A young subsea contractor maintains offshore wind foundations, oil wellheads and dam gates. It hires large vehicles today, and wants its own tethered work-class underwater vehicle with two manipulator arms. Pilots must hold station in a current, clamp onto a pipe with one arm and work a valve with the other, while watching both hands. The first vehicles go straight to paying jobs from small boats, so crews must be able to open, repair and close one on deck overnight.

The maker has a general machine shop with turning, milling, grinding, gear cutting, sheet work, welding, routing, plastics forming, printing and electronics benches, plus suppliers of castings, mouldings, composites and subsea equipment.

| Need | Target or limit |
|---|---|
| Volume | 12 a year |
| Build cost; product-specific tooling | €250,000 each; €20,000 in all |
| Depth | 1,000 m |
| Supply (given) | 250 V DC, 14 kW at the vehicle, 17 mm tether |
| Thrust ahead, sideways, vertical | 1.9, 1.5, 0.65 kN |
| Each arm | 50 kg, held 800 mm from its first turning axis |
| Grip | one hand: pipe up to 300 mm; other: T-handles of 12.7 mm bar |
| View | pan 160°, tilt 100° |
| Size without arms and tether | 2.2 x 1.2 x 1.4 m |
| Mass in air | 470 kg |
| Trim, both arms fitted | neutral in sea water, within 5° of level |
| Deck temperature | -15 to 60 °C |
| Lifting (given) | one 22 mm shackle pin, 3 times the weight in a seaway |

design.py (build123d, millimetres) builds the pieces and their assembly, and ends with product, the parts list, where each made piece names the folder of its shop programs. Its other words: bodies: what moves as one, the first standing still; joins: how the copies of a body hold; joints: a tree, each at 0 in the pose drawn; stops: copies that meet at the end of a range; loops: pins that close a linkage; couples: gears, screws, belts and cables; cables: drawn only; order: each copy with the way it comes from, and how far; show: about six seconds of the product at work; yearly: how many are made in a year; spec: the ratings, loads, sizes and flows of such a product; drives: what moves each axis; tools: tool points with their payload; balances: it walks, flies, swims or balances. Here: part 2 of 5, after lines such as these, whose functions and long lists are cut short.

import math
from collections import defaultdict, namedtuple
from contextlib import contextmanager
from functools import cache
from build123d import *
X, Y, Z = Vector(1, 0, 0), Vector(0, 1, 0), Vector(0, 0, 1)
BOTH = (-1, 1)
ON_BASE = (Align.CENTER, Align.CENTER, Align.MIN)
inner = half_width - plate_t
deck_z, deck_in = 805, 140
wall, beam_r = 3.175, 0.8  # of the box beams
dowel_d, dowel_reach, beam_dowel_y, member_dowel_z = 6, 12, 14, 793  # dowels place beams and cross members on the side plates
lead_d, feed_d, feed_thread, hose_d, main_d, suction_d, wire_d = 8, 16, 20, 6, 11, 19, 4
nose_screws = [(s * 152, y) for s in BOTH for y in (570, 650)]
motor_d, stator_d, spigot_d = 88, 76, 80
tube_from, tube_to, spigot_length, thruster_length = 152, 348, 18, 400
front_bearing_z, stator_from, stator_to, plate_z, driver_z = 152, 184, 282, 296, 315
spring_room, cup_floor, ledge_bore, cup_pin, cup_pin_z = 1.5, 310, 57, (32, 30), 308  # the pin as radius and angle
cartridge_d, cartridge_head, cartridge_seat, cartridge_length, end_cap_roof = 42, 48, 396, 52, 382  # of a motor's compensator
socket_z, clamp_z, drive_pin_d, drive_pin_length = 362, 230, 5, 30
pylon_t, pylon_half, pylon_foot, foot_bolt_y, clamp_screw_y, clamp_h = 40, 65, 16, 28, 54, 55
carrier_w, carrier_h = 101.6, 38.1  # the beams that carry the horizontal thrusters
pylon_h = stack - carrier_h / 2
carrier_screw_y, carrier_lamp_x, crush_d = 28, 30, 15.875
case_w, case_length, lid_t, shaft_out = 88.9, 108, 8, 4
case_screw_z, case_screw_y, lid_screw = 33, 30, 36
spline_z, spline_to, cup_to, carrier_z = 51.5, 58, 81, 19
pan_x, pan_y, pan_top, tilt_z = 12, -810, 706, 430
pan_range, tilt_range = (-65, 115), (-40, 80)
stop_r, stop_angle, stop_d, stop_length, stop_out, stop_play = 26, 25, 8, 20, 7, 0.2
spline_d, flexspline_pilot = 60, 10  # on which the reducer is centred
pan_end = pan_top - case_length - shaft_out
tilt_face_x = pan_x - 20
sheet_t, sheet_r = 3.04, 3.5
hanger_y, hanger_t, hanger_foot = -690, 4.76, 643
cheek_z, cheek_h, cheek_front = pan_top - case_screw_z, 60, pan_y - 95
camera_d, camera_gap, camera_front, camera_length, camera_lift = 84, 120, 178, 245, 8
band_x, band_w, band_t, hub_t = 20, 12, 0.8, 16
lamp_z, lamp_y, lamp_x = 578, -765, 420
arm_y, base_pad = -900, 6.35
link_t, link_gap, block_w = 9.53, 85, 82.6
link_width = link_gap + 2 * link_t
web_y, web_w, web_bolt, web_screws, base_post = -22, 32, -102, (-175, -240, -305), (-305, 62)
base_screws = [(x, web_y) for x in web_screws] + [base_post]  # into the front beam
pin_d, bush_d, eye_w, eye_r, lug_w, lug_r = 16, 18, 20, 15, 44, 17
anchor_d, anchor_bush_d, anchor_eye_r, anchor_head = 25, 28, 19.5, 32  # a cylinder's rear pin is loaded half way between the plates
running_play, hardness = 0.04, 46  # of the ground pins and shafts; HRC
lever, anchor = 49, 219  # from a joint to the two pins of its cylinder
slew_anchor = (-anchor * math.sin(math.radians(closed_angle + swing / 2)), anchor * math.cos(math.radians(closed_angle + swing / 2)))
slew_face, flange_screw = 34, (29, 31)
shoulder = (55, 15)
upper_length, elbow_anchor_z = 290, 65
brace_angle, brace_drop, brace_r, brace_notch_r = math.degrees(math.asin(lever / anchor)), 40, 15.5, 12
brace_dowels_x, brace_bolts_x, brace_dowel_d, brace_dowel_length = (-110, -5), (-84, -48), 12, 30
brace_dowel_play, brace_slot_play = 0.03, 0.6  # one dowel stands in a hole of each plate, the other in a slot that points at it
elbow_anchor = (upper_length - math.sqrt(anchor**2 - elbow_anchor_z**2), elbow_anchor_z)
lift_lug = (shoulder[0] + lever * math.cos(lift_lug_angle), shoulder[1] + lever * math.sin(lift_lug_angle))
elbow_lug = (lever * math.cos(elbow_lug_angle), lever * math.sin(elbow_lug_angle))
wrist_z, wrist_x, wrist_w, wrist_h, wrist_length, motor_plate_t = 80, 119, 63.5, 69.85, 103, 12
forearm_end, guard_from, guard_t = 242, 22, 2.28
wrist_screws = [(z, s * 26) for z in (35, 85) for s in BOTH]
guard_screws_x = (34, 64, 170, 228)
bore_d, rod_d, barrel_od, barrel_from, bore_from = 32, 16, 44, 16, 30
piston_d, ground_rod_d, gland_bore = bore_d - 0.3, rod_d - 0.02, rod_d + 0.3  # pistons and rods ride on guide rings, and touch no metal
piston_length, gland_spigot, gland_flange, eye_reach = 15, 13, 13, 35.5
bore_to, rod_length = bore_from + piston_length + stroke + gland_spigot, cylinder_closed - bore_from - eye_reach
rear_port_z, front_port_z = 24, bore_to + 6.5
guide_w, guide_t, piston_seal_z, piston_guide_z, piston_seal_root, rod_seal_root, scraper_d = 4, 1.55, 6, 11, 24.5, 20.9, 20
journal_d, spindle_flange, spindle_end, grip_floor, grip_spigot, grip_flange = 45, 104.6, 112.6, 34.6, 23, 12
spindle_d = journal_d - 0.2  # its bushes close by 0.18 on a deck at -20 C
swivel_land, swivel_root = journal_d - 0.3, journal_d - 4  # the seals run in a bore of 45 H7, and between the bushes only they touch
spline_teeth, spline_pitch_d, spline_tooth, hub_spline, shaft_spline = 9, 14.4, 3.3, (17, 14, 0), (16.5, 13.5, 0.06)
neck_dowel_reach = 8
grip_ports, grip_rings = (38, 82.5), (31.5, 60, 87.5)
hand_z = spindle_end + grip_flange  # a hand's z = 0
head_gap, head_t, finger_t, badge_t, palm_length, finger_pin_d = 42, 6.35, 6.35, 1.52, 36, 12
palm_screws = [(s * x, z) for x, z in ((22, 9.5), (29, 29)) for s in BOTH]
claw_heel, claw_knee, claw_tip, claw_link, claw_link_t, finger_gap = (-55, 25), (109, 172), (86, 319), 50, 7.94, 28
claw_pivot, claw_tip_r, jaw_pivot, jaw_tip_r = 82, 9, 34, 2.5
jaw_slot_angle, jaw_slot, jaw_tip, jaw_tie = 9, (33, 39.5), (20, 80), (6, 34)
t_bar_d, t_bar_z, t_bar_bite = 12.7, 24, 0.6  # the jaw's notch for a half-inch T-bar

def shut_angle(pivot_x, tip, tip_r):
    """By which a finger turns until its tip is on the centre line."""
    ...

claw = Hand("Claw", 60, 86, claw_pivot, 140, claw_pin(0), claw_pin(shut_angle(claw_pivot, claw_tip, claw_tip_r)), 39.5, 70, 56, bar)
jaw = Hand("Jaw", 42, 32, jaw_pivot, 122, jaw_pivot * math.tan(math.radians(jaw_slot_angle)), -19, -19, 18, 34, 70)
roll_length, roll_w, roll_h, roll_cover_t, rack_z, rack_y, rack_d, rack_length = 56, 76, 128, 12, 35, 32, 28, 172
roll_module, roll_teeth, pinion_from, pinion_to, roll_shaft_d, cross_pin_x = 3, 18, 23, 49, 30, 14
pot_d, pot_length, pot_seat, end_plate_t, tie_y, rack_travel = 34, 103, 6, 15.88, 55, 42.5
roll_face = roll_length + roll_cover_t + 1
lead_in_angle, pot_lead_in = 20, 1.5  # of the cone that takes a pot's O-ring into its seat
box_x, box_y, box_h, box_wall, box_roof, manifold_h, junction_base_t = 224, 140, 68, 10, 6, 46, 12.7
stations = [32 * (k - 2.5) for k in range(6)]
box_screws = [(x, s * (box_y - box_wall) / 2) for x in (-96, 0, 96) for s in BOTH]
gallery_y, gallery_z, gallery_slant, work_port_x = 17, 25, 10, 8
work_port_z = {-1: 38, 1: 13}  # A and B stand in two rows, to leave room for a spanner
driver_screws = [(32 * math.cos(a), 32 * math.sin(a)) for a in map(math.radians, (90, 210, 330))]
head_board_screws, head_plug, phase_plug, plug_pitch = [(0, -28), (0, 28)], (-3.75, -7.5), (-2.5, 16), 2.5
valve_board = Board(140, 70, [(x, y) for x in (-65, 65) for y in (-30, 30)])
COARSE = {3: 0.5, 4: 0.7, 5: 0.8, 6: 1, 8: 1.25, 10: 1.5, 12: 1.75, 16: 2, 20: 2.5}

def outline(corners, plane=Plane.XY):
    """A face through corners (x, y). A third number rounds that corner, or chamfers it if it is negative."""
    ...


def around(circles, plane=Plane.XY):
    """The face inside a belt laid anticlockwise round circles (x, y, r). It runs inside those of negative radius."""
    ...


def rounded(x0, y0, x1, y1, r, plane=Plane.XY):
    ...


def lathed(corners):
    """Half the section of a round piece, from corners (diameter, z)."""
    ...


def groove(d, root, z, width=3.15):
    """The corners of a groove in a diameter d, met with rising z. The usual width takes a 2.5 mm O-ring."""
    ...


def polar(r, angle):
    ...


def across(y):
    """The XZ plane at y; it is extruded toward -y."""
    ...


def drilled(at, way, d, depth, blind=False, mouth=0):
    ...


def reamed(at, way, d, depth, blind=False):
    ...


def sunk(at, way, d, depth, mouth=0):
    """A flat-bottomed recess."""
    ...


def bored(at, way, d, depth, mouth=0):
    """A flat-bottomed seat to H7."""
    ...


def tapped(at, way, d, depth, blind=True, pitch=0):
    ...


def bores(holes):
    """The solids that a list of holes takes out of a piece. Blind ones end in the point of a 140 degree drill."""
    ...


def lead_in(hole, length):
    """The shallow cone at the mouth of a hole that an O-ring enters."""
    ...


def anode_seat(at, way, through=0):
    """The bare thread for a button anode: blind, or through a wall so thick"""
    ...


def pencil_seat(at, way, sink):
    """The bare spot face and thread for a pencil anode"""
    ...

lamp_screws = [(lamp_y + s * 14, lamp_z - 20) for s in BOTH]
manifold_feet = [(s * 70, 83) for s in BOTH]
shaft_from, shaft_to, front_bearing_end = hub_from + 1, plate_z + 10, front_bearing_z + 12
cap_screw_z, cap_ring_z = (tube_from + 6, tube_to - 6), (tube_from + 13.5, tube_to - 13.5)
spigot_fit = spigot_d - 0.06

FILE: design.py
motor_tube_holes = [drilled((0, s * motor_d / 2, z), -s * Y, 4.5, 4.5, mouth=9.2) for z in cap_screw_z for s in BOTH]
motor_key_holes = [sunk(way * (motor_d / 2) + Z * clamp_z, -way, dowel_d + 0.1, 3.5) for way in (Y, -X, -Y)]  # for the pylon's dowel, whichever way the socket faces


@cache
def make_motor_tube():
    """It is warmed to shrink onto the stator."""
    step, seat = tube_from + spigot_length + 0.5, stator_d - 0.08
    with BuildPart() as tube:
        revolve(lathed([(spigot_d, tube_from, -0.8), (motor_d, tube_from, -0.4), (motor_d, tube_to, -0.4), (spigot_d, tube_to, -0.8), (spigot_d, plate_z - 0.3), (seat, plate_z - 0.3, -0.4), (seat, step), (spigot_d, step)]), Axis.Z)
        add(bores(motor_tube_holes + motor_key_holes), mode=Mode.SUBTRACT)
    return tube.part


phase_hole = (0, -23)
bearing_cup_holes = [tapped((x, y, driver_z), -Z, 3, 7.5) for x, y in driver_screws] + [
    drilled((*phase_hole, plate_z), Z, 9, cup_floor - plate_z), reamed((*polar(*cup_pin), driver_z), -Z, 2.97, driver_z - cup_pin_z, blind=True)._replace(mouth=0)]


@cache
def make_bearing_cup():
    """Carries the driver board. The rear bearing floats in it on a wave spring, which also keeps it against the end cap; a pin stops it turning"""
    rim, floor = tube_to - spigot_length, shaft_to + spring_room
    with BuildPart() as cup:
        revolve(lathed([(32.02, plate_z, -0.5), (spigot_fit, plate_z, -0.5), (spigot_fit, rim), (73, rim, -0.5), (73, driver_z), (ledge_bore, driver_z), (ledge_bore, cup_floor), (26, cup_floor), (26, floor), (32.02, floor)]), Axis.Z)
        add(bores(bearing_cup_holes), mode=Mode.SUBTRACT)
    return cup.part


socket_face, motor_earth = motor_d / 2 - 2, (*polar(31, 135), tube_to - spigot_length)
end_cap_holes = [tapped((0, s * spigot_fit / 2, cap_screw_z[1]), -s * Y, 4, 9.5) for s in BOTH] + [
    tapped(motor_earth, Z, 3, 9), drilled((*polar(*cup_pin), tube_to - spigot_length), Z, 3.3, 7, blind=True, mouth=4.3),
    sunk((motor_d / 2, 0, socket_z), -X, 23, 2), tapped((socket_face, 0, socket_z), -X, 12, 18, blind=False, pitch=1.5),
    sunk((-motor_d / 2, 0, socket_z), X, 14, 2), tapped((-socket_face, 0, socket_z), X, 8, 18, blind=False, pitch=1)]


@cache
def make_end_cap():
    rim = tube_to - spigot_length
    with BuildPart() as cap:
        revolve(lathed([(55, rim, -0.5), (spigot_fit, rim, -1), *groove(spigot_fit, spigot_d - 4, cap_ring_z[1]), (spigot_fit, tube_to), (motor_d, tube_to), (motor_d, thruster_length, 19),
                        (cartridge_head + 0.5, thruster_length), (cartridge_head + 0.5, cartridge_seat), (cartridge_d, cartridge_seat), (cartridge_d, end_cap_roof), (55, end_cap_roof)]), Axis.Z)
        add(bores(end_cap_holes), mode=Mode.SUBTRACT)
    return cap.part


pylon_anode = anode_seat((-85, pylon_half, pylon_t / 2), -Y, through=20)
pylon_holes = [hole for s in BOTH for hole in (
    tapped((-1, s * clamp_screw_y, pylon_t / 2), -X, 8, 28),
    drilled((-1, s * foot_bolt_y, pylon_t / 2), -X, 15, 62),  # for the key
    drilled((-pylon_h, s * foot_bolt_y, pylon_t / 2), X, 9, pylon_foot))] + [reamed((-motor_d / 2, 0, pylon_t / 2), -X, dowel_d - 0.03, 16), pylon_anode]
motor_clamp_holes = [drilled((clamp_h, s * clamp_screw_y, pylon_t / 2), -X, 9, clamp_h - 1) for s in BOTH]


@cache
def make_pylon():
    """The motor lies on the origin, keyed by a dowel, and the foot is toward -x."""
    with BuildPart() as pylon:
        extrude(rounded(-pylon_h, -pylon_half, -1, pylon_half, 3), pylon_t)
        Hole(motor_d / 2)
        extrude(rounded(pylon_foot - pylon_h, -45, -60, 45, 8.5), pylon_t, mode=Mode.SUBTRACT)
        add(bores(pylon_holes), mode=Mode.SUBTRACT)
    return pylon.part


@cache
def make_motor_clamp():
    with BuildPart() as clamp:
        extrude(rounded(1, -pylon_half, clamp_h, pylon_half, 3), pylon_t)
        Hole(motor_d / 2)
        add(bores(motor_clamp_holes), mode=Mode.SUBTRACT)
    return clamp.part


@cache
def make_crush_tube():
    """Stands in a thruster beam between two pylons, and bears their bolt's pull"""
    with BuildPart() as tube:
        Cylinder(crush_d / 2, carrier_h, align=ON_BASE)
        Hole(crush_d / 2 - wall)
    return tube.part


# ---------------------------------------------------------------- Camera head and lamps

output_screws = [polar(8, 45 + 90 * k) for k in range(4)]
spline_screws = [polar(27, 45 + 90 * k) for k in range(4)]
lid_screws = [(s * lid_screw, t * lid_screw) for s in BOTH for t in BOTH]
output_bearing_z, case_d, lid_groove, lid_spigot = cup_to + 4, 70, 1.55, 2
output_ring_z = output_bearing_z + 14
# Snap rings BR 37 and WR 25 shut the output bearings in
SnapRing = namedtuple("SnapRing", "bore d t groove")
case_ring, output_ring = SnapRing(33.6, 38.2, 1.5, 1.6), SnapRing(24, 27.5, 1.2, 1.3)
case_anode = anode_seat((0, case_w / 2, 84), -Y)
head_case_holes = (
    [bored((0, 0, 0), Z, case_d, spline_z + 0.5), bored((0, 0, spline_z + 0.5), Z, spline_d, spline_to - spline_z - 0.5)]
    + [sunk((0, 0, spline_to), Z, 47, cup_to + 1 - spline_to), bored((0, 0, cup_to + 1), Z, 36.99, 17)]
    + [bored((0, 0, case_length), -Z, 35, 6, mouth=36), sunk((0, 0, case_length - 6), -Z, 32, 3.5)]
    + [reamed((*polar(stop_r, -stop_angle), case_length), -Z, stop_d - 0.03, stop_length - stop_out, blind=True), case_anode]
    + [tapped((x, y, spline_to), Z, 3, 9) for x, y in spline_screws]
    + [tapped((x, y, 0), Z, 4, 10) for x, y in lid_screws]
    + [tapped((s * case_w / 2, t * case_screw_y, case_screw_z), -s * X, 6, 12) for s in BOTH for t in BOTH]
)


@cache
def make_head_case():
    """The oil-filled case of a pan or tilt module."""
    with BuildPart() as case:
        extrude(rounded(-case_w / 2, -case_w / 2, case_w / 2, case_w / 2, 6), case_length)
        revolve(lathed([(73.4, 0), (78.8, 0), (78.8, lid_groove), (73.4, lid_groove)]), Axis.Z, mode=Mode.SUBTRACT)  # for the lid's O-ring
        with Locations((0, 0, output_bearing_z - case_ring.groove)):
            Cylinder(case_ring.d / 2, case_ring.groove, align=ON_BASE, mode=Mode.SUBTRACT)
        add(bores(head_case_holes), mode=Mode.SUBTRACT)
    return case.part


lid_plug = (0, -26)
head_lid_holes = [drilled((x, y, -lid_t), Z, 4.5, lid_t) for x, y in lid_screws] + [tapped((0, 0, -lid_t), Z, 12, lid_t + 2, blind=False, pitch=1.5), tapped((*lid_plug, -lid_t), Z, 8, lid_t + 2, blind=False, pitch=1)]


@cache
def make_head_lid():
    with BuildPart() as lid:
        extrude(rounded(-case_w / 2, -case_w / 2, case_w / 2, case_w / 2, 6), -lid_t)
        Cylinder(case_d / 2 - 0.1, lid_spigot, align=ON_BASE)
        add(bores(head_lid_holes), mode=Mode.SUBTRACT)
    return lid.part


motor_carrier_holes = [hole for x, y in spline_screws for hole in (sunk((x, y, carrier_z), Z, 6.2, 6.5), drilled((x, y, carrier_z + 6.5), Z, 3.4, spline_z - carrier_z - 6.5))] + [
    tapped((x, y, carrier_z), Z, 3, 8) for x, y in head_board_screws]


@cache
def make_motor_carrier():
    """Holds a module's stator and rotor bearings, and clamps the circular spline"""
    d = case_d - 0.06
    with BuildPart() as carrier:
        revolve(lathed([(42.06, carrier_z, -0.5), (d, carrier_z, -0.5), (d, spline_z, -0.8), (46, spline_z), (46, spline_z - 1), (13, spline_z - 1), (13, 49), (15.99, 49), (15.99, 38, -0.4), (42.06, 38)]), Axis.Z)
        add(bores(motor_carrier_holes), mode=Mode.SUBTRACT)
    return carrier.part


rotor_flat, rotor_end = 3.4, spline_to - 0.5


@cache
def make_rotor_shaft():
    """The encoder's magnet is glued into one end, and a flat at the other drives the wave generator"""
    with BuildPart() as shaft:
        revolve(lathed([(0, 24.5), (6.1, 24.5), (6.1, 21.5), (10, 21.5), (10, 25), (8.04, 25), (8.04, 38.5), (8.008, 39), (8.008, spline_z - 1), (7.97, spline_z - 0.5), (7.97, rotor_end, -0.4), (0, rotor_end)]), Axis.Z)
        with Locations((rotor_flat, 0, spline_z)):
            Box(2, 8, 8, align=(Align.MIN, Align.CENTER, Align.MIN), mode=Mode.SUBTRACT)
    return shaft.part


output_end = case_length + shaft_out
output_shaft_holes = [tapped((x, y, z), way, 4, 10) for x, y in output_screws for z, way in ((cup_to, Z), (output_end, -Z))]


@cache
def make_output_shaft():
    with BuildPart() as shaft:
        revolve(lathed([(0, cup_to - 3), (flexspline_pilot - 0.01, cup_to - 3, -0.4), (flexspline_pilot - 0.01, cup_to), (28.4, cup_to, -0.3), (28.4, output_bearing_z),
                        (25.006, output_bearing_z), (25.006, output_ring_z), (output_ring.bore, output_ring_z), (output_ring.bore, output_ring_z + output_ring.groove),
                        (24.95, output_ring_z + output_ring.groove), (24.95, output_end, -0.8), (0, output_end)]), Axis.Z)
        add(bores(output_shaft_holes), mode=Mode.SUBTRACT)
    return shaft.part


hanger_half, hanger_r, hanger_flange = 190, 5, 145
cheek_bolts = [(pan_x + s * 20, cheek_z + t * 16) for s in BOTH for t in BOTH]


def angle_section(a, b, t, r, plane):
    """The section of a bent angle: its heel is on the origin, with leg a along x and leg b along y."""
    return outline([(0, 0, r + t), (a, 0), (a, t), (t, t, r), (t, b), (0, b)], plane)


@cache
def make_head_hanger():
    """A post with two braces, folded from one plate. Its flange lies under the decks, with the heel on the x axis."""
    heel, foot = -hanger_r - hanger_t - 4, hanger_foot - deck_z
    upright = across(hanger_t)
    with BuildPart() as hanger:
        extrude(angle_section(-heel, hanger_flange, hanger_t, hanger_r, Plane((0, 0, 0), x_dir=-Z, z_dir=X)), hanger_half, both=True)
        extrude(outline([(-hanger_half, heel), (-hanger_half, heel - 16), (pan_x - 48, foot + 66, 10), (pan_x - 48, foot, 6), (pan_x + 48, foot, 6), (pan_x + 48, foot + 66, 10), (hanger_half, heel - 16), (hanger_half, heel)], upright), hanger_t)
        extrude([outline([(pan_x + s * 16, heel - 16, 4), (pan_x + s * 16, foot + 78, 4), (s * (hanger_half - 42), heel - 16, 3)], upright) for s in BOTH], hanger_t, mode=Mode.SUBTRACT)
        add(bores([drilled((x, 0, z - deck_z), Y, 6.6, hanger_t) for x, z in cheek_bolts] + [drilled((x, -y - hanger_y, 0), -Z, 9, hanger_t) for x, y in nose_screws]), mode=Mode.SUBTRACT)
    return hanger.part


cheek_x = case_w / 2 + sheet_t
cheek_flange = cheek_x - 10


@cache
def make_pan_cheek():
    """Its heel is on the z axis, the long leg along x."""
    with BuildPart() as cheek:
        extrude(angle_section(hanger_y - cheek_front, cheek_flange, sheet_t, sheet_r, Plane.XY), cheek_h / 2, both=True)
        add(bores([drilled((hanger_y - pan_y + s * case_screw_y, 0, 0), Y, 6.6, sheet_t) for s in BOTH]
                  + [drilled((0, cheek_x - (x - pan_x), z - cheek_z), X, 6.6, sheet_t) for x, z in cheek_bolts if x > pan_x]), mode=Mode.SUBTRACT)
    return cheek.part


yoke_from, yoke_to = tilt_face_x - pan_x, 70  # along x from the pan axis
yoke_screws_x = (yoke_from + 12, yoke_to - 12)
pan_hub_holes = [bored((0, 0, 0), -Z, 25, 2)] + [drilled((x, y, -hub_t), Z, 4.5, hub_t - 2) for x, y in output_screws] + [tapped((x, s * case_w / 2, -hub_t / 2), -s * Y, 6, 12) for x in yoke_screws_x for s in BOTH]


def stop_slot(first, last):
    """The arc in which a module's stop pin runs from one angle to the other."""
    spare = math.degrees(stop_play / stop_r)
    with BuildSketch(mode=Mode.PRIVATE) as slot:
        SlotArc(Edge.make_circle(stop_r, start_angle=first + spare, end_angle=last - spare), stop_d + 2 * stop_play)
    return slot.sketch


stop_groove = 5.5


@cache
def make_pan_hub():
    with BuildPart() as hub:
        extrude(rounded(yoke_from, -case_w / 2, yoke_to, case_w / 2, 2), -hub_t)
        extrude(stop_slot(*[stop_angle - pan for pan in pan_range[::-1]]), stop_groove, dir=-Z, mode=Mode.SUBTRACT)
        add(bores(pan_hub_holes), mode=Mode.SUBTRACT)
    return hub.part


hub_top = pan_end + 2
tilt_screw_x = yoke_from + case_length - case_screw_z
tilt_arm_screws = [(x, hub_top - hub_t / 2) for x in yoke_screws_x] + [(tilt_screw_x, tilt_z + s * case_screw_y) for s in BOTH]


@cache
def make_tilt_arm():
    """Two of these hang the tilt module from the pan hub. It lies flat, with the height along y."""
    with BuildPart() as arm:
        extrude(outline([(yoke_from, hub_top, 4), (yoke_from, hub_top - 30, 10), (tilt_screw_x - 30, tilt_z - 42, 10), (yoke_to, tilt_z - 42, 6), (yoke_to, hub_top, 4)]), sheet_t)
        extrude(outline([(yoke_from + 22, hub_top - 32, 6), (tilt_screw_x - 26, tilt_z + 56, 6), (yoke_to - 16, tilt_z + 56, 6), (yoke_to - 16, hub_top - 32, 6)]), sheet_t, mode=Mode.SUBTRACT)
        with Locations(*tilt_arm_screws):
            Hole(3.3)
    return arm.part


cradle_w, cradle_length, cradle_h, band_groove = 48, 60, 14, 1.2
cradle_screws = [(band_x + s * 20, t * camera_gap / 2) for s in BOTH for t in BOTH]


@cache
def make_camera_plate():
    """x points ahead of the tilt axis."""
    with BuildPart() as plate:
        extrude(rounded(-stop_r - 12, -camera_gap / 2 - 28, band_x + 36, camera_gap / 2 + 28, 8), sheet_t)
        extrude(stop_slot(*[180 - stop_angle + tilt for tilt in tilt_range]), sheet_t, dir=Z, mode=Mode.SUBTRACT)
        with Locations(*output_screws):
            Hole(2.25)
        with Locations(*cradle_screws):
            Hole(2.75)
    return plate.part


camera_cradle_holes = [tapped((0, 0, s * 20), Y, 5, camera_lift + 1, blind=False) for s in BOTH]


@cache
def make_camera_cradle():
    """Its back lies on y = 0, with a groove for the band."""
    with BuildPart() as cradle:
        extrude(rounded(-cradle_w / 2, 0, cradle_w / 2, cradle_h, 2), cradle_length / 2, both=True)
        with Locations((0, camera_lift + camera_d / 2)):
            Hole(camera_d / 2)
        Box(cradle_w, 2 * band_groove, band_w + 1, mode=Mode.SUBTRACT)
        add(bores(camera_cradle_holes), mode=Mode.SUBTRACT)
    return cradle.part


lamp_h, guard_w, lamp_reach = 62, 15, inner - lamp_x
lamp_anode = tapped((28, 0, 0), -Z, 6, sheet_t, blind=False)
lamp_bracket_holes = [drilled((lamp_reach + s * 18, 0, 0), -Z, 6.6, sheet_t) for s in BOTH] + [drilled((0, y - lamp_y, z - lamp_z), X, 6.6, sheet_t) for y, z in lamp_screws] + [lamp_anode]


@cache
def make_lamp_bracket():
    """Its heel is on the y axis; the shelf runs along x, and the leg hangs down."""
    with BuildPart() as bracket:
        extrude(angle_section(lamp_reach + 28, 34, sheet_t, sheet_r, Plane((0, 0, 0), x_dir=X, z_dir=Y)), 26, both=True)
        add(bores(lamp_bracket_holes), mode=Mode.SUBTRACT)
    return bracket.part


guard_screw_x, guard_foot = 29.5, 10
lamp_guard_holes = [drilled((s * guard_screw_x, guard_foot, guard_w / 2), -Y, 3.4, guard_foot) for s in BOTH]


@cache
def make_lamp_guard():
    """An arch over the lamp's glass; it lies flat."""
    half = [(34, 0), (34, guard_foot), (26, guard_foot), (26, 74, 25.5)]
    with BuildPart() as guard:
        extrude(outline(half + [(-x, *rest) for x, *rest in reversed(half)]), guard_w)
        extrude(rounded(-20.5, -30, 20.5, 67, 20.4), guard_w, mode=Mode.SUBTRACT)
        add(bores(lamp_guard_holes), mode=Mode.SUBTRACT)
    return guard.part


# ---------------------------------------------------------------- Arms

def pivots(t, d, *spots):
    return [reamed((x, y, t), -Z, d, t) for x, y in spots]


def plain_holes(t, d, *spots):
    return [drilled((x, y, t), -Z, d, t) for x, y in spots]


def link_plate(face, t, holes):
    with BuildPart() as plate:
        extrude(face, t)
        add(bores(holes), mode=Mode.SUBTRACT)
    return plate.part


base_plate_reams = pivots(link_t, pin_d, (0, 0)) + pivots(link_t, anchor_d, slew_anchor)


@cache
def make_base_plate():
    """Two of these, one over the other, carry an arm; y is inboard."""
    face = around([(0, 0, 26), (*slew_anchor, 26), (*base_post, 16), (web_screws[-1], web_y, 16), (web_bolt, web_y, 16)])
    return link_plate(face, link_t, base_plate_reams + plain_holes(link_t, 11, *base_screws, (web_bolt, web_y)))


web_anode = anode_seat((-272, web_w / 2, 0), -Y)
base_web_holes = [drilled((x, 0, s * link_gap / 2), -s * Z, 10.5, link_gap / 2 + 0.5) for x in (*web_screws, web_bolt) for s in BOTH] + [web_anode]


@cache
def make_base_web():
    """Stands between the base plates along their outboard edge, and makes one beam of them"""
    with BuildPart() as web:
        extrude(rounded(web_screws[-1] - 13, -web_w / 2, web_bolt + 13, web_w / 2, 10), link_gap / 2, both=True)
        add(bores(base_web_holes), mode=Mode.SUBTRACT)
    return web.part


@cache
def make_base_pad():
    """Raises the base off the beam, to make room for a pin's head"""
    with BuildPart() as pad:
        extrude(around([(web_screws[0], base_post[1], 16), (*base_post, 16), (web_screws[-1], web_y, 16), (web_screws[0], web_y, 16)]), base_pad)
        with Locations(*base_screws):
            Hole(5.5)
        with Locations(slew_anchor):
            Hole(anchor_head / 2 + 0.5)
    return pad.part


def sleeve(d, bore, length):
    with BuildPart() as tube:
        revolve(lathed([(bore, 0, -0.3), (d, 0, -0.3), (d, length, -0.3), (bore, length, -0.3)]), Axis.Z)
    return tube.part


@cache
def make_post():
    return sleeve(22, 10.5, link_gap)


long_sleeve, short_sleeve = (link_gap - eye_w) / 2 - 0.2, (wrist_w - eye_w) / 2 - 0.2


@cache
def make_long_sleeve():
    return sleeve(31, anchor_d + 0.1, long_sleeve)


@cache
def make_short_sleeve():
    return sleeve(26, pin_d + 0.1, short_sleeve)


pin_head, pin_collar = 4, 1
WASHERS = {"Pin washer": (13, 24, 2.5), "Anchor washer": (13, 37, 3), "Finger washer": (8.4, 24, 2)}  # bore, diameter, thickness
Pin = namedtuple("Pin", "d grip head thread tail washer")
pins = {
    "Anchor pin": Pin(anchor_d, link_width, anchor_head, 12, 19, "Anchor washer"),
    "Long pin": Pin(pin_d, link_width, 24, 12, 18.5, "Pin washer"),
    "Elbow lug pin": Pin(pin_d, block_w, 24, 12, 18.5, "Pin washer"),
    "Lug pin": Pin(pin_d, lug_w, 24, 12, 18.5, "Pin washer"),
    "Finger pin": Pin(finger_pin_d, head_gap + 2 * head_t, 24, 8, 13, "Finger washer"),
}


def pivot_pin(size):
    """Hardened and ground. The head bears on z = 0. The lock nut draws a washer onto the shoulder, where a collar centres it."""
    d, neck = size.d - running_play, round(size.thread - 1.45 * COARSE[size.thread], 1)
    bore, _, relief = WASHERS[size.washer]
    collar_end = -size.grip - pin_collar
    with BuildPart() as pin:
        revolve(lathed([(0, pin_head), (size.head, pin_head, -1), (size.head, 0), (d, 0), (d, -size.grip, -0.4), (bore - 0.1, -size.grip), (bore - 0.1, collar_end), (neck, collar_end), (neck, collar_end - relief),
                        (size.thread, collar_end - relief), (size.thread, -size.grip - size.tail, -size.thread / 16), (0, -size.grip - size.tail)]), Axis.Z)
        add(bores(pin_holes(size.head)), mode=Mode.SUBTRACT)
    return pin.part


def pin_holes(head_d):
    """For a face spanner."""
    return [drilled((s * (head_d / 2 - 3.5), 0, pin_head), -Z, 3, 2.5, blind=True) for s in BOTH]


@cache
def make_anchor_pin():
    return pivot_pin(pins["Anchor pin"])


@cache
def make_long_pin():
    return pivot_pin(pins["Long pin"])


@cache
def make_elbow_lug_pin():
    return pivot_pin(pins["Elbow lug pin"])


@cache
def make_lug_pin():
    return pivot_pin(pins["Lug pin"])


@cache
def make_finger_pin():
    return pivot_pin(pins["Finger pin"])


flange_screws = [(s * flange_screw[0], t * flange_screw[1]) for s in BOTH for t in BOTH]
flange_t, flange_half, pilot_h, eye_slot, slew_slot_y = 12, 38, 3, eye_w + 0.6, 16
slew_block_holes = (
    [reamed((0, 0, block_w / 2), -Z, bush_d, block_w), reamed((0, lever, lug_w / 2), -Z, pin_d, lug_w)]
    + [hole for y, z in flange_screws for hole in (sunk((slew_face - flange_t - 8, y, z), X, 14, 8), drilled((slew_face, y, z), -X, 8.4, flange_t))]
)


@cache
def make_slew_block():
    """Turned over, it serves the other arm."""
    back = slew_face - flange_t
    with BuildPart() as block:
        extrude(outline([(-19, -19, 18.5), (back, -19, 8.5), (back, -flange_half, 2), (slew_face, -flange_half, 2), (slew_face, flange_half, 2), (back, flange_half, 2), (back, 19, 8.5), (-19, 19, 18.5)]), block_w / 2, both=True)
        extrude(around([(-0.5, 0.5, 18.5), (slew_face - 2, flange_half - 2, 2), (0, lever, lug_r)]), lug_w / 2, both=True)
        with Locations((0, slew_slot_y, 0)):
            Box(100, 60, eye_slot, align=(Align.CENTER, Align.MIN, Align.CENTER), mode=Mode.SUBTRACT)
        extrude(Plane.YZ.offset(slew_face) * Face(Wire.make_circle(roll_shaft_d / 2 - 0.03)), pilot_h)
        add(bores(slew_block_holes), mode=Mode.SUBTRACT)
    return block.part


yoke_slot_x, yoke_anode = 42, pencil_seat((cross_pin_x, 0, 38), -Z, 1.5)
shoulder_yoke_holes = (
    [reamed((shoulder[0], -block_w / 2, shoulder[1]), Y, bush_d, block_w), reamed((lift_lug[0], -lug_w / 2, lift_lug[1]), Y, pin_d, lug_w)]
    + [bored((0, 0, 0), X, roll_shaft_d, 28, mouth=roll_shaft_d + 1), reamed((cross_pin_x, -block_w / 2, 0), Y, 9.97, block_w)]
    + [tapped((0, y, z), X, 8, 16) for y, z in flange_screws]
    + yoke_anode
)


@cache
def make_shoulder_yoke():
    """Screwed to the slew block to port; pinned on the roll shaft to starboard."""
    with BuildPart() as yoke:
        extrude(around([(3, -35, 3), (22, -34, 4), (41, -19, -14), (*shoulder, 20), (3, 35, 3)], Plane.XZ), block_w / 2, both=True)
        extrude(around([(14, -26, 11), (*lift_lug, lug_r), (*shoulder, 20)], Plane.XZ), lug_w / 2, both=True)
        with Locations((yoke_slot_x, 0, 0)):
            Box(60, eye_slot, 140, align=(Align.MIN, Align.CENTER, Align.CENTER), mode=Mode.SUBTRACT)
        add(bores(shoulder_yoke_holes), mode=Mode.SUBTRACT)
    return yoke.part


upper_pins = {"Long pin": [(0, 0), (upper_length, 0)], "Anchor pin": [(anchor, 0), elbow_anchor]}
upper_anode = anode_seat((140, 5, 0), Z, through=link_t)
brace = Pos(anchor, 0) * Rot(0, 0, brace_angle) * Pos(0, -brace_drop)  # on an upper plate
brace_dowels, brace_bolts = ([tuple((brace * Pos(x, 0)).position)[:2] for x in row] for row in (brace_dowels_x, brace_bolts_x))
upper_plate_reams = [hole for name, spots in upper_pins.items() for hole in pivots(link_t, pins[name].d, *spots)] + pivots(link_t, brace_dowel_d + brace_dowel_play, brace_dowels[1]) + [upper_anode]


@cache
def make_upper_plate():
    """The scoop above the elbow clears the elbow cylinder's pin."""
    face = around([(0, 0, 26), *[(x, y, 17) for x, y in brace_dowels], (upper_length, 0, 22), (255, 58, -36), (*elbow_anchor, 22)])
    with BuildPart() as plate:
        extrude(face, link_t)
        with BuildSketch(), Locations(brace * Pos(brace_dowels_x[0], 0)):
            SlotCenterToCenter(brace_slot_play, brace_dowel_d + brace_dowel_play)
        extrude(amount=link_t, mode=Mode.SUBTRACT)
        add(bores(upper_plate_reams + plain_holes(link_t, 11, *brace_bolts)), mode=Mode.SUBTRACT)
    return plate.part


brace_seats = [reamed((x, 0, s * link_gap / 2), -s * Z, brace_dowel_d - 0.03, brace_dowel_length - 9, blind=True) for x in brace_dowels_x for s in BOTH]
upper_brace_holes = brace_seats + [drilled((x, 0, s * link_gap / 2), -s * Z, 10.5, link_gap / 2 + 0.5) for x in brace_bolts_x for s in BOTH]


@cache
def make_upper_brace():
    """Dowelled and bolted between the upper plates, it keeps them from shifting on each other, so that they bear the arm's twist on edge.
    The notch clears the lift cylinder's rear banjo"""
    with BuildPart() as block:
        extrude(around([(x, 0, brace_r) for x in brace_dowels_x]), link_gap / 2, both=True)
        with Locations((-rear_port_z, brace_r)):
            Hole(brace_notch_r)
        add(bores(upper_brace_holes), mode=Mode.SUBTRACT)
    return block.part


forearm_top, forearm_bottom = wrist_z + wrist_h / 2, wrist_z - wrist_h / 2

forearm_anode = anode_seat((28, 36, 0), Z, through=link_t)
forearm_plate_holes = (
    pivots(link_t, bush_d, (0, 0)) + pivots(link_t, pin_d, elbow_lug) + [forearm_anode]
    + plain_holes(link_t, 6.6, *[(wrist_x + z, wrist_z + y) for z, y in wrist_screws])
    + [tapped((x, forearm_top, link_t / 2), -Y, 4, 9) for x in guard_screws_x]
)


@cache
def make_forearm_plate():
    face = around([(0, 0, 22), (74, forearm_bottom - 30, -30), (forearm_end - 4, forearm_bottom + 4, 4), (forearm_end - 4, forearm_top - 4, 4), (16, forearm_top - 10, 10), (*elbow_lug, 19)])
    return link_plate(face, link_t, forearm_plate_holes)


guard_lines, guard_line_half = (96, 112, 128, 186, 202), block_w / 2 - 3


@cache
def make_forearm_cover():
    with BuildPart() as cover:
        extrude(rounded(guard_from, -block_w / 2, forearm_end, block_w / 2, 4), guard_t)
        with Locations(*[(x, s * (wrist_w + link_t) / 2) for x in guard_screws_x for s in BOTH]):
            Hole(2.25)
        with Locations(*[(x, 0, guard_t) for x in guard_lines]):
            Box(0.3, 2 * guard_line_half, 0.6, mode=Mode.SUBTRACT)
    return cover.part


# A cylinder's z runs from its rear pin along the rod; its ports are toward +x
thread_from, mouth_z = bore_to - gland_spigot, bore_to - 3.4
barrel_anode = pencil_seat((0, -barrel_od / 2, rear_port_z), Y, 1.5)
cylinder_barrel_holes = barrel_anode + [bored((0, -eye_w / 2, 0), Y, anchor_bush_d, eye_w + 0.5), sunk((barrel_od / 2, 0, rear_port_z), -X, 12, 1), tapped((barrel_od / 2 - 1, 0, rear_port_z), -X, 8, 16, blind=False, pitch=1)]


@cache
def make_cylinder_barrel():
    r = anchor_eye_r
    with BuildPart() as barrel:
        revolve(lathed([(0, barrel_from), (barrel_od, barrel_from), (barrel_od, bore_to, -0.4), (38, bore_to, -0.5), (38, mouth_z), (36, mouth_z), (36, thread_from), (36.4, thread_from), (36.4, thread_from - 3),
                        (bore_d, thread_from - 3, -0.6), (bore_d, bore_from), (12, bore_from), (12, rear_port_z - 3.5), (0, rear_port_z - 3.5)]), Axis.Z)
        extrude(outline([(-r, -r, r - 0.01), (r, -r, r - 0.01), (r, barrel_from), (-r, barrel_from)], Plane.XZ), eye_w / 2, both=True)
        add(bores(cylinder_barrel_holes), mode=Mode.SUBTRACT)
    return barrel.part


gland_top = bore_to + gland_flange
gland_rings = (bore_to - 8, bore_to + 1, gland_top - 3.5)


def rod_grooves(seal, guide, scraper):
    """The corners of a gland's bore, met with rising z."""
    return [*groove(gland_bore, rod_seal_root, seal, 2.2), *groove(gland_bore, rod_d + 2 * guide_t, guide, guide_w), *groove(gland_bore, scraper_d, scraper, 3)]


cylinder_gland_holes = [sunk((barrel_od / 2, 0, front_port_z), -X, 12, 1), tapped((barrel_od / 2 - 1, 0, front_port_z), -X, 8, 6.5, pitch=1), drilled((13, 0, thread_from), Z, 2.5, front_port_z - thread_from - 1, blind=True)] + [
    drilled((0, s * 16, gland_top), -Z, 4, 4, blind=True) for s in BOTH]


@cache
def make_cylinder_gland():
    """It is screwed home in its own barrel and marked before its port is cut, so that the two ports stand in line."""
    with BuildPart() as gland:
        revolve(lathed([(gland_bore, gland_top, -0.4), (barrel_od, gland_top, -0.4), (barrel_od, bore_to), (33.8, bore_to), (33.8, mouth_z), (36, mouth_z), (36, thread_from, -1), (gland_bore, thread_from, -0.4),
                        *rod_grooves(*gland_rings)]), Axis.Z)
        add(bores(cylinder_gland_holes), mode=Mode.SUBTRACT)
    return gland.part


rod_thread, rod_flats, flats_length = 14, 13, 9
RodEnd = namedtuple("RodEnd", "d pitch relief chamfer flats")
rod_end = RodEnd(12, COARSE[12], 9.5, 0.8, rod_flats)
grip_ends = {"Claw": RodEnd(14, 1.5, 11.8, 0.4, 14), "Jaw": rod_end}  # a load on one of the claw's fingers bends its rod
piston_holes = [drilled((0, s * 8, 0), Z, 4, 3.5, blind=True) for s in BOTH]


def piston_rod(length, end, collar=0):
    """Piston and rod in one; z = 0 is the piston's back, where a face spanner holds it while its eye is screwed on.
    A grip's has flats for that, and a boss behind the piston and a collar ahead, which end its stroke."""
    shank = piston_length + collar
    back = [(0, -1), (12, -1), (12, 0)] if collar else [(0, 0)]
    stop = [(24, piston_length), (24, shank, -0.5)] if collar else []
    with BuildPart() as rod:
        revolve(lathed([*back, (piston_d, 0, -1), *groove(piston_d, piston_seal_root, piston_seal_z, 3.2), *groove(piston_d, bore_d - 2 * guide_t, piston_guide_z, guide_w), (piston_d, piston_length, -0.5), *stop,
                        (ground_rod_d, shank), (ground_rod_d, length, -end.chamfer), (end.relief, length), (end.relief, length + 3), (end.d, length + 3), (end.d, length + rod_thread, -1), (0, length + rod_thread)]), Axis.Z)
        if collar:
            with Locations(*[(0, s * (end.flats / 2 + 2), length - flats_length) for s in BOTH]):
                Box(rod_d, 4, flats_length, align=ON_BASE, mode=Mode.SUBTRACT)
        else:
            add(bores(piston_holes), mode=Mode.SUBTRACT)
    return rod.part


def grip_rod_length(hand):
    return hand_z - grip_floor - 1 + hand.pivot_z + hand.bottom - hand.reach


def grip_rod(hand):
    return piston_rod(grip_rod_length(hand), grip_ends[hand.name], spindle_end - grip_spigot - grip_floor - 1 - piston_length - (hand.opened - hand.bottom))


@cache
def make_piston_rod():
    return piston_rod(rod_length, rod_end)


@cache
def make_claw_rod():
    return grip_rod(claw)


@cache
def make_jaw_rod():
    return grip_rod(jaw)


rod_eye_holes = [reamed((0, -eye_w / 2, 0), Y, bush_d, eye_w), tapped((0, 0, -eye_reach), Z, 12, rod_thread + 2)]


@cache
def make_rod_eye():
    with BuildPart() as eye:
        extrude(around([(-8, 2 - eye_reach, 2), (8, 2 - eye_reach, 2), (0, 0, eye_r)], Plane.XZ), eye_w / 2, both=True)
        add(bores(rod_eye_holes), mode=Mode.SUBTRACT)
    return eye.part


# The wrist's z runs along the forearm from the block's back; y is toward the cover
plate_screws = [(s * 24, t * 27) for s in BOTH for t in BOTH]
gerotor_screws = [polar(22.5, 90 + 120 * k) for k in range(3)]
nut_room, wrist_bush = 16, 12
wrist_block_holes = (
    [sunk((0, 0, 0), Z, 54, nut_room), bored((0, 0, nut_room), Z, 48, wrist_bush), bored((0, 0, nut_room + wrist_bush), Z, journal_d, wrist_length - nut_room - 2 * wrist_bush), bored((0, 0, wrist_length), -Z, 48, wrist_bush, mouth=49)]
    + [tapped((x, y, 0), Z, 5, 11) for x, y in plate_screws]
    + [tapped((s * wrist_w / 2, y, z), -s * X, 6, 9) for z, y in wrist_screws for s in BOTH]
    + [hole for z in grip_ports for hole in (tapped((0, -wrist_h / 2, z), Y, 8, 6.5, pitch=1), drilled((0, -wrist_h / 2 + 8, z), Y, 3, 5))]
)


@cache
def make_wrist_block():
    """Bears the spindle, and feeds the grip cylinder through two ports."""
    with BuildPart() as block:
        Box(wrist_w, wrist_h, wrist_length, align=ON_BASE)
        add(bores(wrist_block_holes), mode=Mode.SUBTRACT)
    return block.part


motor_plate_holes = [bored((0, 0, -motor_plate_t), Z, 31.5, motor_plate_t)] + [drilled((x, y, 0), -Z, 6.6, motor_plate_t, mouth=13.8) for x, y in gerotor_screws] + [drilled((x, y, 0), -Z, 5.5, motor_plate_t) for x, y in plate_screws]


@cache
def make_motor_plate():
    with BuildPart() as plate:
        extrude(rounded(-wrist_w / 2 + 0.2, -wrist_h / 2, wrist_w / 2 - 0.2, wrist_h / 2, 2), -motor_plate_t)
        add(bores(motor_plate_holes), mode=Mode.SUBTRACT)
    return plate.part


gland_screws = [polar(24.5, 90 * k) for k in range(4)]
neck_screws = [polar(15, 45 + 90 * k) for k in range(4)]
neck_dowels = [(s * 15, 0) for s in BOTH]  # they centre the hand, and carry the wrist's torque
spindle_back, spline_end, socket_end, journal_from = 3, 23, 26, nut_room - 1.6
land_from, land_to = nut_room + wrist_bush, wrist_length - wrist_bush
spindle_holes = [tapped((x, y, spindle_end), -Z, 5, spindle_end - spindle_flange, blind=False) for x, y in gland_screws] + [
    drilled((0, -(journal_d - 3) / 2, z), Y, 2.5, 6) for z in grip_ports]


def spline_corners(tip, root, play):
    """Round the teeth of the wrist motor's spline, whose flanks lean 30 degrees."""
    half = lambda d: (spline_tooth - play) / 2 - (d - spline_pitch_d) / 2 * math.tan(math.radians(30))
    tooth = [(d / 2, s * math.degrees(math.asin(2 * half(d) / d))) for s, d in ((-1, root - 0.1), (-1, tip), (1, tip), (1, root - 0.1))]
    return [polar(r, 360 * k / spline_teeth + angle) for k in range(spline_teeth) for r, angle in tooth]


@cache
def make_spindle():
    """Splined on the motor's shaft, it turns the hand. The grip piston runs inside it, fed from two ring grooves between three seals"""
    d, land, (tip, root, _) = spindle_d, swivel_land, hub_spline
    seals, ways = [groove(land, swivel_root, z) for z in grip_rings], [groove(land, journal_d - 3, z, 3) for z in grip_ports]
    with BuildPart() as spindle:
        revolve(lathed([
            (root, socket_end + 0.5), *groove(root, tip + 0.6, (spline_end + socket_end) / 2, socket_end - spline_end)[::-1], (root, spindle_back, -0.5),
            (40, spindle_back, -1), (40, journal_from - 3), (37.8, journal_from - 3), (37.8, journal_from), (d, journal_from, -0.5), (d, land_from - 1), (land, land_from),
            *seals[0], *ways[0], *seals[1], *ways[1], *seals[2], (land, land_to), (d, land_to + 1),
            (d, spindle_flange), (60, spindle_flange), (60, spindle_end, -0.4), (bore_d, spindle_end, -1), (bore_d, grip_floor), (0, grip_floor), (0, socket_end + 0.5)]), Axis.Z)
        extrude(outline(spline_corners(*hub_spline), Plane.XY.offset(spindle_back)), spline_end - spindle_back, mode=Mode.SUBTRACT)
        add(bores(spindle_holes), mode=Mode.SUBTRACT)
    return spindle.part


ring_nut_holes = [drilled((s * 23, 0, 0), Z, 3, 4, blind=True) for s in BOTH]
ring_nut_h = 10


@cache
def make_ring_nut():
    with BuildPart() as nut:
        revolve(lathed([(40, 0), (52, 0, -0.4), (52, ring_nut_h, -0.4), (40, ring_nut_h)]), Axis.Z)
        add(bores(ring_nut_holes), mode=Mode.SUBTRACT)
    return nut.part


def neck_dowel_holes(z, way, d):
    return [reamed((x, y, z), way, d, neck_dowel_reach + 0.5, blind=True) for x, y in neck_dowels]


grip_gland_rings, grip_ring_z = (-30, -16, -4), -23
grip_gland_holes = [drilled((x, y, 0), -Z, 5.5, grip_flange) for x, y in gland_screws] + [sunk((x, y, 0), -Z, 9.2, 5.5) for x, y in gland_screws] + [tapped((x, y, 0), -Z, 5, 8.5) for x, y in neck_screws]
grip_gland_holes += neck_dowel_holes(0, -Z, dowel_d + 0.02)


@cache
def make_grip_gland():
    """Closes the spindle; its face is the hand's z = 0."""
    d, end = bore_d - 0.05, -grip_flange - grip_spigot
    with BuildPart() as gland:
        revolve(lathed([(gland_bore, end, -0.4), (d, end, -1), *groove(d, bore_d - 4, grip_ring_z), (d, -grip_flange), (61, -grip_flange), (61, 0, -0.4), (gland_bore, 0, -0.4),
                        *rod_grooves(*grip_gland_rings)[::-1]]), Axis.Z)
        add(bores(grip_gland_holes), mode=Mode.SUBTRACT)
    return gland.part


def neck_seats(hand):
    return neck_dowel_holes(0, Z, dowel_d - 0.03) + neck_dowel_holes(hand.neck, -Z, dowel_d - 0.03)


def neck_holes(hand):
    """Drilled from both ends."""
    return [drilled((x, y, z), way, 5.5, hand.neck / 2 + 0.5) for x, y in neck_screws for z, way in ((0, Z), (hand.neck, -Z))] + neck_seats(hand)


def neck(hand):
    with BuildPart() as tube:
        add(sleeve(hand.neck_d, 18, hand.neck))
        add(bores(neck_holes(hand)), mode=Mode.SUBTRACT)
    return tube.part


@cache
def make_claw_neck():
    return neck(claw)


@cache
def make_jaw_neck():
    return neck(jaw)


palm_sink = 19
palm_holes = (
    [drilled((0, 0, palm_length), -Z, 16.5, palm_length)]
    + [hole for x, y in neck_screws for hole in (sunk((x, y, palm_length), -Z, 9.2, palm_sink), drilled((x, y, palm_length - palm_sink), -Z, 5.5, palm_length - palm_sink))]
    + [tapped((x, s * head_gap / 2, z), -s * Y, 5, 11) for x, z in palm_screws for s in BOTH]
    + neck_dowel_holes(0, Z, dowel_d + 0.02)
)


@cache
def make_palm():
    with BuildPart() as palm:
        extrude(outline([(-30, 0, 2), (30, 0, 2), (37, palm_length, 2), (-37, palm_length, 2)], Plane.XZ), head_gap / 2, both=True)
        add(bores(palm_holes), mode=Mode.SUBTRACT)
    return palm.part


def head_reams(hand):
    return pivots(head_t, finger_pin_d, *[(s * hand.pivot_x, hand.pivot_z - hand.neck) for s in BOTH])


def head_plate(hand, corner, r):
    """y = 0 is the palm's back."""
    x, y = hand.pivot_x, hand.pivot_z - hand.neck
    return link_plate(around([(-corner, 8.2, 8), (corner, 8.2, 8), (x, y, r), (-x, y, r)]), head_t, head_reams(hand) + plain_holes(head_t, 5.5, *palm_screws))


@cache
def make_claw_head():
    return head_plate(claw, 40, 18)


@cache
def make_jaw_head():
    return head_plate(jaw, 26, 15)


@cache
def make_badge():
    """The bright plate on the front of each hand."""
    return link_plate(outline([(-35, 0.2, 4), (35, 0.2, 4), (46, 56, 5), (-46, 56, 5)]), badge_t, plain_holes(badge_t, 5.5, *palm_screws))


claw_finger_reams = pivots(finger_t, finger_pin_d, (0, 0)) + pivots(finger_t, 8, claw_heel)
claw_ties = (claw_knee, claw_tip)


@cache
def make_claw_finger():
    """The pivot is on the origin, with x outward."""
    face = around([(0, 0, 15), (*claw_knee, 13), (*claw_tip, claw_tip_r), (76, 179, -20), (*claw_heel, 10)]) - outline([(103, 159, 4), (-24, 52, 10), (16, 21, 10)])
    return link_plate(face, finger_t, claw_finger_reams + plain_holes(finger_t, 5.5, *claw_ties))


finger_tie_holes = [tapped((0, 0, finger_gap), -Z, 5, finger_gap, blind=False)]


@cache
def make_finger_tie():
    with BuildPart() as tie:
        revolve(lathed([(0, 0), (12, 0, -0.3), (12, finger_gap, -0.3), (0, finger_gap)]), Axis.Z)
        add(bores(finger_tie_holes), mode=Mode.SUBTRACT)
    return tie.part


heel_pin_d = (7.97, 13.95)


@cache
def make_heel_pin():
    """Caught between a finger's two plates."""
    (tip, middle), half, end = heel_pin_d, finger_gap / 2, finger_gap / 2 + finger_t - 0.3
    with BuildPart() as pin:
        revolve(lathed([(0, -end), (tip, -end, -0.4), (tip, -half), (middle, -half), (middle, half), (tip, half), (tip, end, -0.4), (0, end)]), Axis.Z)
    return pin.part


claw_link_reams = pivots(claw_link_t, 10.03, (0, 0)) + pivots(claw_link_t, 14.03, (claw_link, 0))


@cache
def make_claw_link():
    return link_plate(around([(0, 0, 9), (claw_link - 20, -38, -30), (claw_link, 0, 10.5), (claw_link - 20, 38, -30)]), claw_link_t, claw_link_reams)  # waisted, to clear the clevis


jaw_gap = 0.25
clevis_slots = {"Claw": 2 * claw_link_t + 0.5, "Jaw": 3 * link_t + 4 * jaw_gap}
clevis_widths = {"Claw": 27, "Jaw": 41}


def clevis_holes(hand):
    w, end = clevis_widths[hand.name], grip_ends[hand.name]
    return [reamed((0, -w / 2, 0), Y, 9.97, w), tapped((0, 0, -hand.reach), Z, end.d, rod_thread + 0.5, blind=False, pitch=end.pitch)]


def clevis(hand):
    """On the grip rod's end; its pin is on the origin."""
    with BuildPart() as fork:
        extrude(outline([(-9, -hand.reach), (9, -hand.reach), (9, 9, 8.9), (-9, 9, 8.9)], Plane.XZ), clevis_widths[hand.name] / 2, both=True)
        with Locations((0, 0, rod_thread + 0.5 - hand.reach)):
            Box(20, clevis_slots[hand.name], 80, align=ON_BASE, mode=Mode.SUBTRACT)
        add(bores(clevis_holes(hand)), mode=Mode.SUBTRACT)
    return fork.part


@cache
def make_claw_clevis():
    return clevis(claw)


@cache
def make_jaw_clevis():
    return clevis(jaw)


jaw_finger_holes = pivots(link_t, finger_pin_d, (0, 0)) + pivots(link_t, 5.97, jaw_tie)


@cache
def make_jaw_finger():
    """The rod's pin runs in its slot. The pivot is on the origin, with x outward. Shut, its gripping face lies on the centre line."""
    near, far = (polar(r, 180 - jaw_slot_angle) for r in jaw_slot)
    shut = Rot(0, 0, -shut_angle(jaw_pivot, jaw_tip, jaw_tip_r)) * Pos(-jaw_pivot, t_bar_z)
    lip = (shut * Pos(jaw_tip_r, -9.5)).position
    with BuildPart() as finger:
        extrude(around([(0, 0, 13), (17, 45, 4), (*jaw_tip, jaw_tip_r), (lip.X, lip.Y, jaw_tip_r), (-25, 22, -5), (*far, 11)]), link_t)
        extrude(around([(*near, 5.05), (*far, 5.05)]), link_t, mode=Mode.SUBTRACT)
        with Locations(shut * Pos(-t_bar_bite, 0)):
            Hole(t_bar_d / 2)
        add(bores(jaw_finger_holes), mode=Mode.SUBTRACT)
    return finger.part


finger_sleeves = {"Claw sleeve": finger_gap, "Jaw sleeve": (head_gap - link_t) / 2 - 0.2, "Jaw washer": (head_gap - 3 * link_t) / 2 - jaw_gap - 0.2}


@cache
def make_claw_sleeve():
    return sleeve(20, finger_pin_d + 0.1, finger_sleeves["Claw sleeve"])


@cache
def make_jaw_sleeve():
    return sleeve(20, finger_pin_d + 0.1, finger_sleeves["Jaw sleeve"])


@cache
def make_jaw_washer():
    return sleeve(20, finger_pin_d + 0.1, finger_sleeves["Jaw washer"])


# The roll actuator: two rack pistons turn a pinion half round, in a sealed room full of oil
roll_cover_screws = [(s * 26, t * tie_y) for s in BOTH for t in BOTH]
pinion_room, roll_rear_bush, roll_front_bush, roll_seal = 61, 10, 14, 4
roll_oil_ports = [tapped((s * roll_w / 2, 0, rack_z), -s * X, 8, (roll_w - pinion_room) / 2 + 0.5, blind=False, pitch=1) for s in BOTH]
roll_anode = anode_seat((0, -roll_h / 2, 15), Y)
pot_seats = [bored((s * roll_w / 2, t * rack_y, rack_z), -s * X, pot_d, pot_seat) for s in BOTH for t in BOTH]
roll_housing_holes = (
    [bored((0, 0, roll_length), -Z, pinion_room, roll_length - pinion_from + 0.3, mouth=pinion_room + 1), bored((0, 0, pinion_from - 0.3), -Z, 23, roll_rear_bush + 1), bored((0, 0, 0), Z, roll_shaft_d, pilot_h + 0.5)]
    + [bored((roll_w / 2 - pot_seat, t * rack_y, rack_z), -X, rack_d, roll_w - 2 * pot_seat + 0.5) for t in BOTH]
    + pot_seats
    + [tapped((s * roll_w / 2, t * tie_y, rack_z), -s * X, 8, 19) for s in BOTH for t in BOTH]
    + [*roll_oil_ports, roll_anode]
    + [tapped((x, y, 0), Z, 8, 15) for x, y in flange_screws]
    + [tapped((x, y, roll_length), -Z, 6, 11) for x, y in roll_cover_screws]
)


@cache
def make_roll_housing():
    with BuildPart() as housing:
        extrude(rounded(-roll_w / 2, -roll_h / 2, roll_w / 2, roll_h / 2, 2), roll_length)
        revolve(lathed([(65.4, roll_length), (70.8, roll_length), (70.8, roll_length - lid_groove), (65.4, roll_length - lid_groove)]), Axis.Z, mode=Mode.SUBTRACT)  # for the cover's O-ring
        add(bores(roll_housing_holes), mode=Mode.SUBTRACT)
        add([lead_in(hole, pot_lead_in) for hole in pot_seats], mode=Mode.SUBTRACT)
    return housing.part


roll_spigot = roll_length - pinion_to - 0.3
roll_cover_holes = [bored((0, 0, roll_cover_t), -Z, 37, roll_seal, mouth=38), bored((0, 0, roll_cover_t - roll_seal), -Z, 34, roll_cover_t - roll_seal + roll_spigot + 0.5)] + [
    hole for x, y in roll_cover_screws for hole in (sunk((x, y, roll_cover_t), -Z, 11, 5), drilled((x, y, roll_cover_t - 5), -Z, 6.6, roll_cover_t - 5))]


@cache
def make_roll_cover():
    with BuildPart() as cover:
        extrude(rounded(-roll_w / 2, -roll_h / 2, roll_w / 2, roll_h / 2, 2), roll_cover_t)
        Cylinder(pinion_room / 2 - 0.03, roll_spigot, align=(Align.CENTER, Align.CENTER, Align.MAX))
        add(bores(roll_cover_holes), mode=Mode.SUBTRACT)
    return cover.part


backlash, pressure_angle = 0.1, math.radians(20)


def gear_face(module, teeth, plane):
    """Involute teeth, one of them on the x axis."""
    pitch = module * teeth / 2
    base, root, tip = pitch * math.cos(pressure_angle), pitch - 1.25 * module, pitch + module
    involute = lambda r: math.sqrt((r / base) ** 2 - 1) - math.acos(base / r)
    half = lambda r: math.degrees((math.pi * module / 2 - backlash) / (2 * pitch) + involute(pitch) - involute(max(r, base)))
    radii, edges = [base + (tip - base) * k / 5 for k in range(6)], []
    for k in range(teeth):
        mid, step = 360 * k / teeth, 360 / teeth
        rise, fall = [polar(r, mid - half(r)) for r in radii], [polar(r, mid + half(r)) for r in radii[::-1]]
        foot = polar(root, mid + half(root))
        edges += [Edge.make_line(polar(root, mid - half(root)), rise[0]), Edge.make_spline([Vector(p) for p in rise]), Edge.make_three_point_arc(rise[-1], polar(tip, mid), fall[0]),
                  Edge.make_spline([Vector(p) for p in fall]), Edge.make_line(fall[-1], foot), Edge.make_three_point_arc(foot, polar(root, mid + step / 2), polar(root, mid + step - half(root)))]
    return plane * Face(Wire(edges))


roll_shaft_end, pinion_journals = roll_face + 26, (20 - running_play, roll_shaft_d - running_play)
roll_pinion_holes = [reamed((0, -roll_shaft_d / 2, roll_face + cross_pin_x), Y, 10, roll_shaft_d)._replace(mouth=0)]


@cache
def make_roll_pinion():
    rear, front = pinion_journals
    with BuildPart() as pinion:
        revolve(lathed([(0, pinion_from - roll_rear_bush), (rear, pinion_from - roll_rear_bush, -0.5), (rear, pinion_to), (front, pinion_to), (front, roll_shaft_end, -0.8), (0, roll_shaft_end)]), Axis.Z)
        extrude(gear_face(roll_module, roll_teeth, Plane.XY.offset(pinion_from)), pinion_to - pinion_from)
        add(bores(roll_pinion_holes), mode=Mode.SUBTRACT)
    return pinion.part


rack_piston_d, rack_pitch_y, rack_gaps, rack_flat, rack_ring_z = rack_d - 0.06, rack_y - roll_module * roll_teeth / 2, 13, 68, 80
rack_seal_root = 20.5


@cache
def make_rack_piston():
    """Lies along z, with its teeth toward +y."""
    d, end, pitch = rack_piston_d, rack_length / 2, math.pi * roll_module
    gap = lambda y: pitch / 4 + backlash / 2 + (y - rack_pitch_y) * math.tan(pressure_angle)
    root, top = rack_pitch_y - 1.25 * roll_module, rack_pitch_y + roll_module
    with BuildPart() as rack:
        revolve(lathed([(0, -end), (d, -end, -1), *groove(d, rack_seal_root, -rack_ring_z, 3.2), *groove(d, rack_seal_root, rack_ring_z, 3.2), (d, end, -1), (0, end)]), Axis.Z)
        with Locations((0, top, 0)):
            Box(rack_d, 10, 2 * rack_flat, align=(Align.CENTER, Align.MIN, Align.CENTER), mode=Mode.SUBTRACT)
        middles = [pitch * (k - rack_gaps // 2) for k in range(rack_gaps)]
        extrude([outline([(root, z - gap(root)), (top + 1, z - gap(top + 1)), (top + 1, z + gap(top + 1)), (root, z + gap(root))], Plane.YZ) for z in middles], rack_d, both=True, mode=Mode.SUBTRACT)
    return rack.part


pot_boss, pot_bore = 16.5, rack_length / 2 + rack_travel - (roll_w / 2 - pot_seat)  # its floor stops the rack
roll_pot_holes = [tapped((0, 0, pot_length + pot_boss), -Z, 8, pot_length + pot_boss - pot_bore, blind=False, pitch=1)]


@cache
def make_roll_pot():
    with BuildPart() as pot:
        revolve(lathed([(0, pot_bore), (rack_d, pot_bore), (rack_d, 0, -1), (pot_d - 0.04, 0, -0.5), *groove(pot_d - 0.04, pot_d - 2.4, pot_seat / 2, 2), (pot_d - 0.04, pot_length, -0.5), (16, pot_length), (16, pot_length + pot_boss, -0.5), (0, pot_length + pot_boss)]), Axis.Z)
        add(bores(roll_pot_holes), mode=Mode.SUBTRACT)
    return pot.part


roll_end_plate_holes = plain_holes(end_plate_t, 16.5, (0, -rack_y), (0, rack_y)) + plain_holes(end_plate_t, 9, (0, -tie_y), (0, tie_y))


@cache
def make_roll_end_plate():
    """Holds two pots in their seats, against 8 kN each."""
    with BuildPart() as plate:
        extrude(around([(0, -tie_y, 11), (0, -rack_y, 22), (0, rack_y, 22), (0, tie_y, 11), (0, rack_y, 22), (0, -rack_y, 22)]), end_plate_t)
        add(bores(roll_end_plate_holes), mode=Mode.SUBTRACT)
    return plate.part


# ---------------------------------------------------------------- Hydraulics and junction box

valve_screws = [(0, s * 21) for s in BOTH]
gallery_drill, manifold_anode = 11.8, anode_seat((0, box_y / 2 + 25, manifold_h / 2), -Y)
# P and T of each station lean out to their galleries
gallery_feeds = [drilled(Vector(x, t * 8, manifold_h) - way, way, 3.5, manifold_h - gallery_z + 2, blind=True) for t in BOTH for way in [(-Z).rotate(Axis.X, t * gallery_slant)] for x in stations]
manifold_holes = (
    # pressure and return galleries, drilled from both ends and tapped G1/4
    [hole for s in BOTH for t in BOTH for hole in (drilled((s * box_x / 2, t * gallery_y, gallery_z), -s * X, gallery_drill, box_x / 2 + 1), tapped((s * box_x / 2, t * gallery_y, gallery_z), -s * X, 13.157, 13, pitch=1.337))]
    # A and B of each station's NG3 face; with two screws
    + [drilled((x + s * work_port_x, 0, manifold_h), -Z, 3.5, manifold_h - work_port_z[s], blind=True) for x in stations for s in BOTH]
    + [hole for x in stations for s in BOTH for hole in (drilled((x + s * work_port_x, -box_y / 2, work_port_z[s]), Y, 7, box_y / 2 - 0.5, blind=True), tapped((x + s * work_port_x, -box_y / 2, work_port_z[s]), Y, 8, 9, pitch=1))]
    + [tapped((x + dx, y, manifold_h), -Z, 4, 8) for x in stations for dx, y in valve_screws]
    + [tapped((x, y, manifold_h), -Z, 5, 12) for x, y in box_screws]
    + [drilled((x, y, manifold_h), -Z, 9, manifold_h) for x, y in manifold_feet]
    + [manifold_anode]
)


@cache
def make_manifold():
    with BuildPart() as manifold:
        extrude(rounded(-box_x / 2, -box_y / 2, box_x / 2, box_y / 2 + 25, 4), manifold_h)
        add(bores(manifold_holes + gallery_feeds), mode=Mode.SUBTRACT)
    return manifold.part


def box_rim(inset=0):
    return rounded(-box_x / 2 + inset, -box_y / 2 + inset, box_x / 2 - inset, box_y / 2 - inset, 10 if inset else 6)


box_holes = [drilled((x, y, z), way, 5.5, box_h / 2 + 0.5) for x, y in box_screws for z, way in ((0, Z), (box_h, -Z))]
boss_z = box_h - box_roof - 6
# Each box is filled with oil through its port, until no more air comes from the bleed plug at its top
valve_cover_socket, valve_cover_port, valve_cover_bleed = (-40, box_y / 2, 48), (40, box_y / 2, 48), (88, 46, box_h)
valve_cover_holes = box_holes + [tapped(valve_cover_socket, -Y, 12, box_wall, blind=False, pitch=1.5), tapped(valve_cover_port, -Y, 8, box_wall, blind=False, pitch=1)] + [
    tapped(valve_cover_bleed, -Z, 8, box_roof, blind=False, pitch=1)] + [tapped((x, y, boss_z), Z, 3, 7.5) for x, y in valve_board.screws]
tether_gland, junction_sockets, junction_port, junction_bleed = (30, box_y / 2, 32), [(x, -box_y / 2, 32) for x in (-75, -15)], (45, -box_y / 2, 32), (-85, box_y / 2, 32)
junction_cover_holes = box_holes + [tapped(tether_gland, -Y, 25, box_wall, blind=False, pitch=1.5), tapped(junction_port, Y, 8, box_wall, blind=False, pitch=1)] + [
    tapped(junction_bleed, -Y, 8, box_wall, blind=False, pitch=1)] + [tapped(at, Y, feed_thread, box_wall, blind=False, pitch=1.5) for at in junction_sockets]


def oil_box(holes, bosses=()):
    with BuildPart() as box:
        extrude(box_rim(), box_h)
        extrude(box_rim(box_wall), box_h - box_roof, mode=Mode.SUBTRACT)
        for x, y in bosses:
            with Locations((x, y, boss_z)):
                Cylinder(4, box_h - box_roof - boss_z, align=ON_BASE)
        add(bores(holes), mode=Mode.SUBTRACT)
    return box.part


@cache
def make_valve_cover():
    return oil_box(valve_cover_holes, valve_board.screws)


@cache
def make_junction_cover():
    return oil_box(junction_cover_holes)
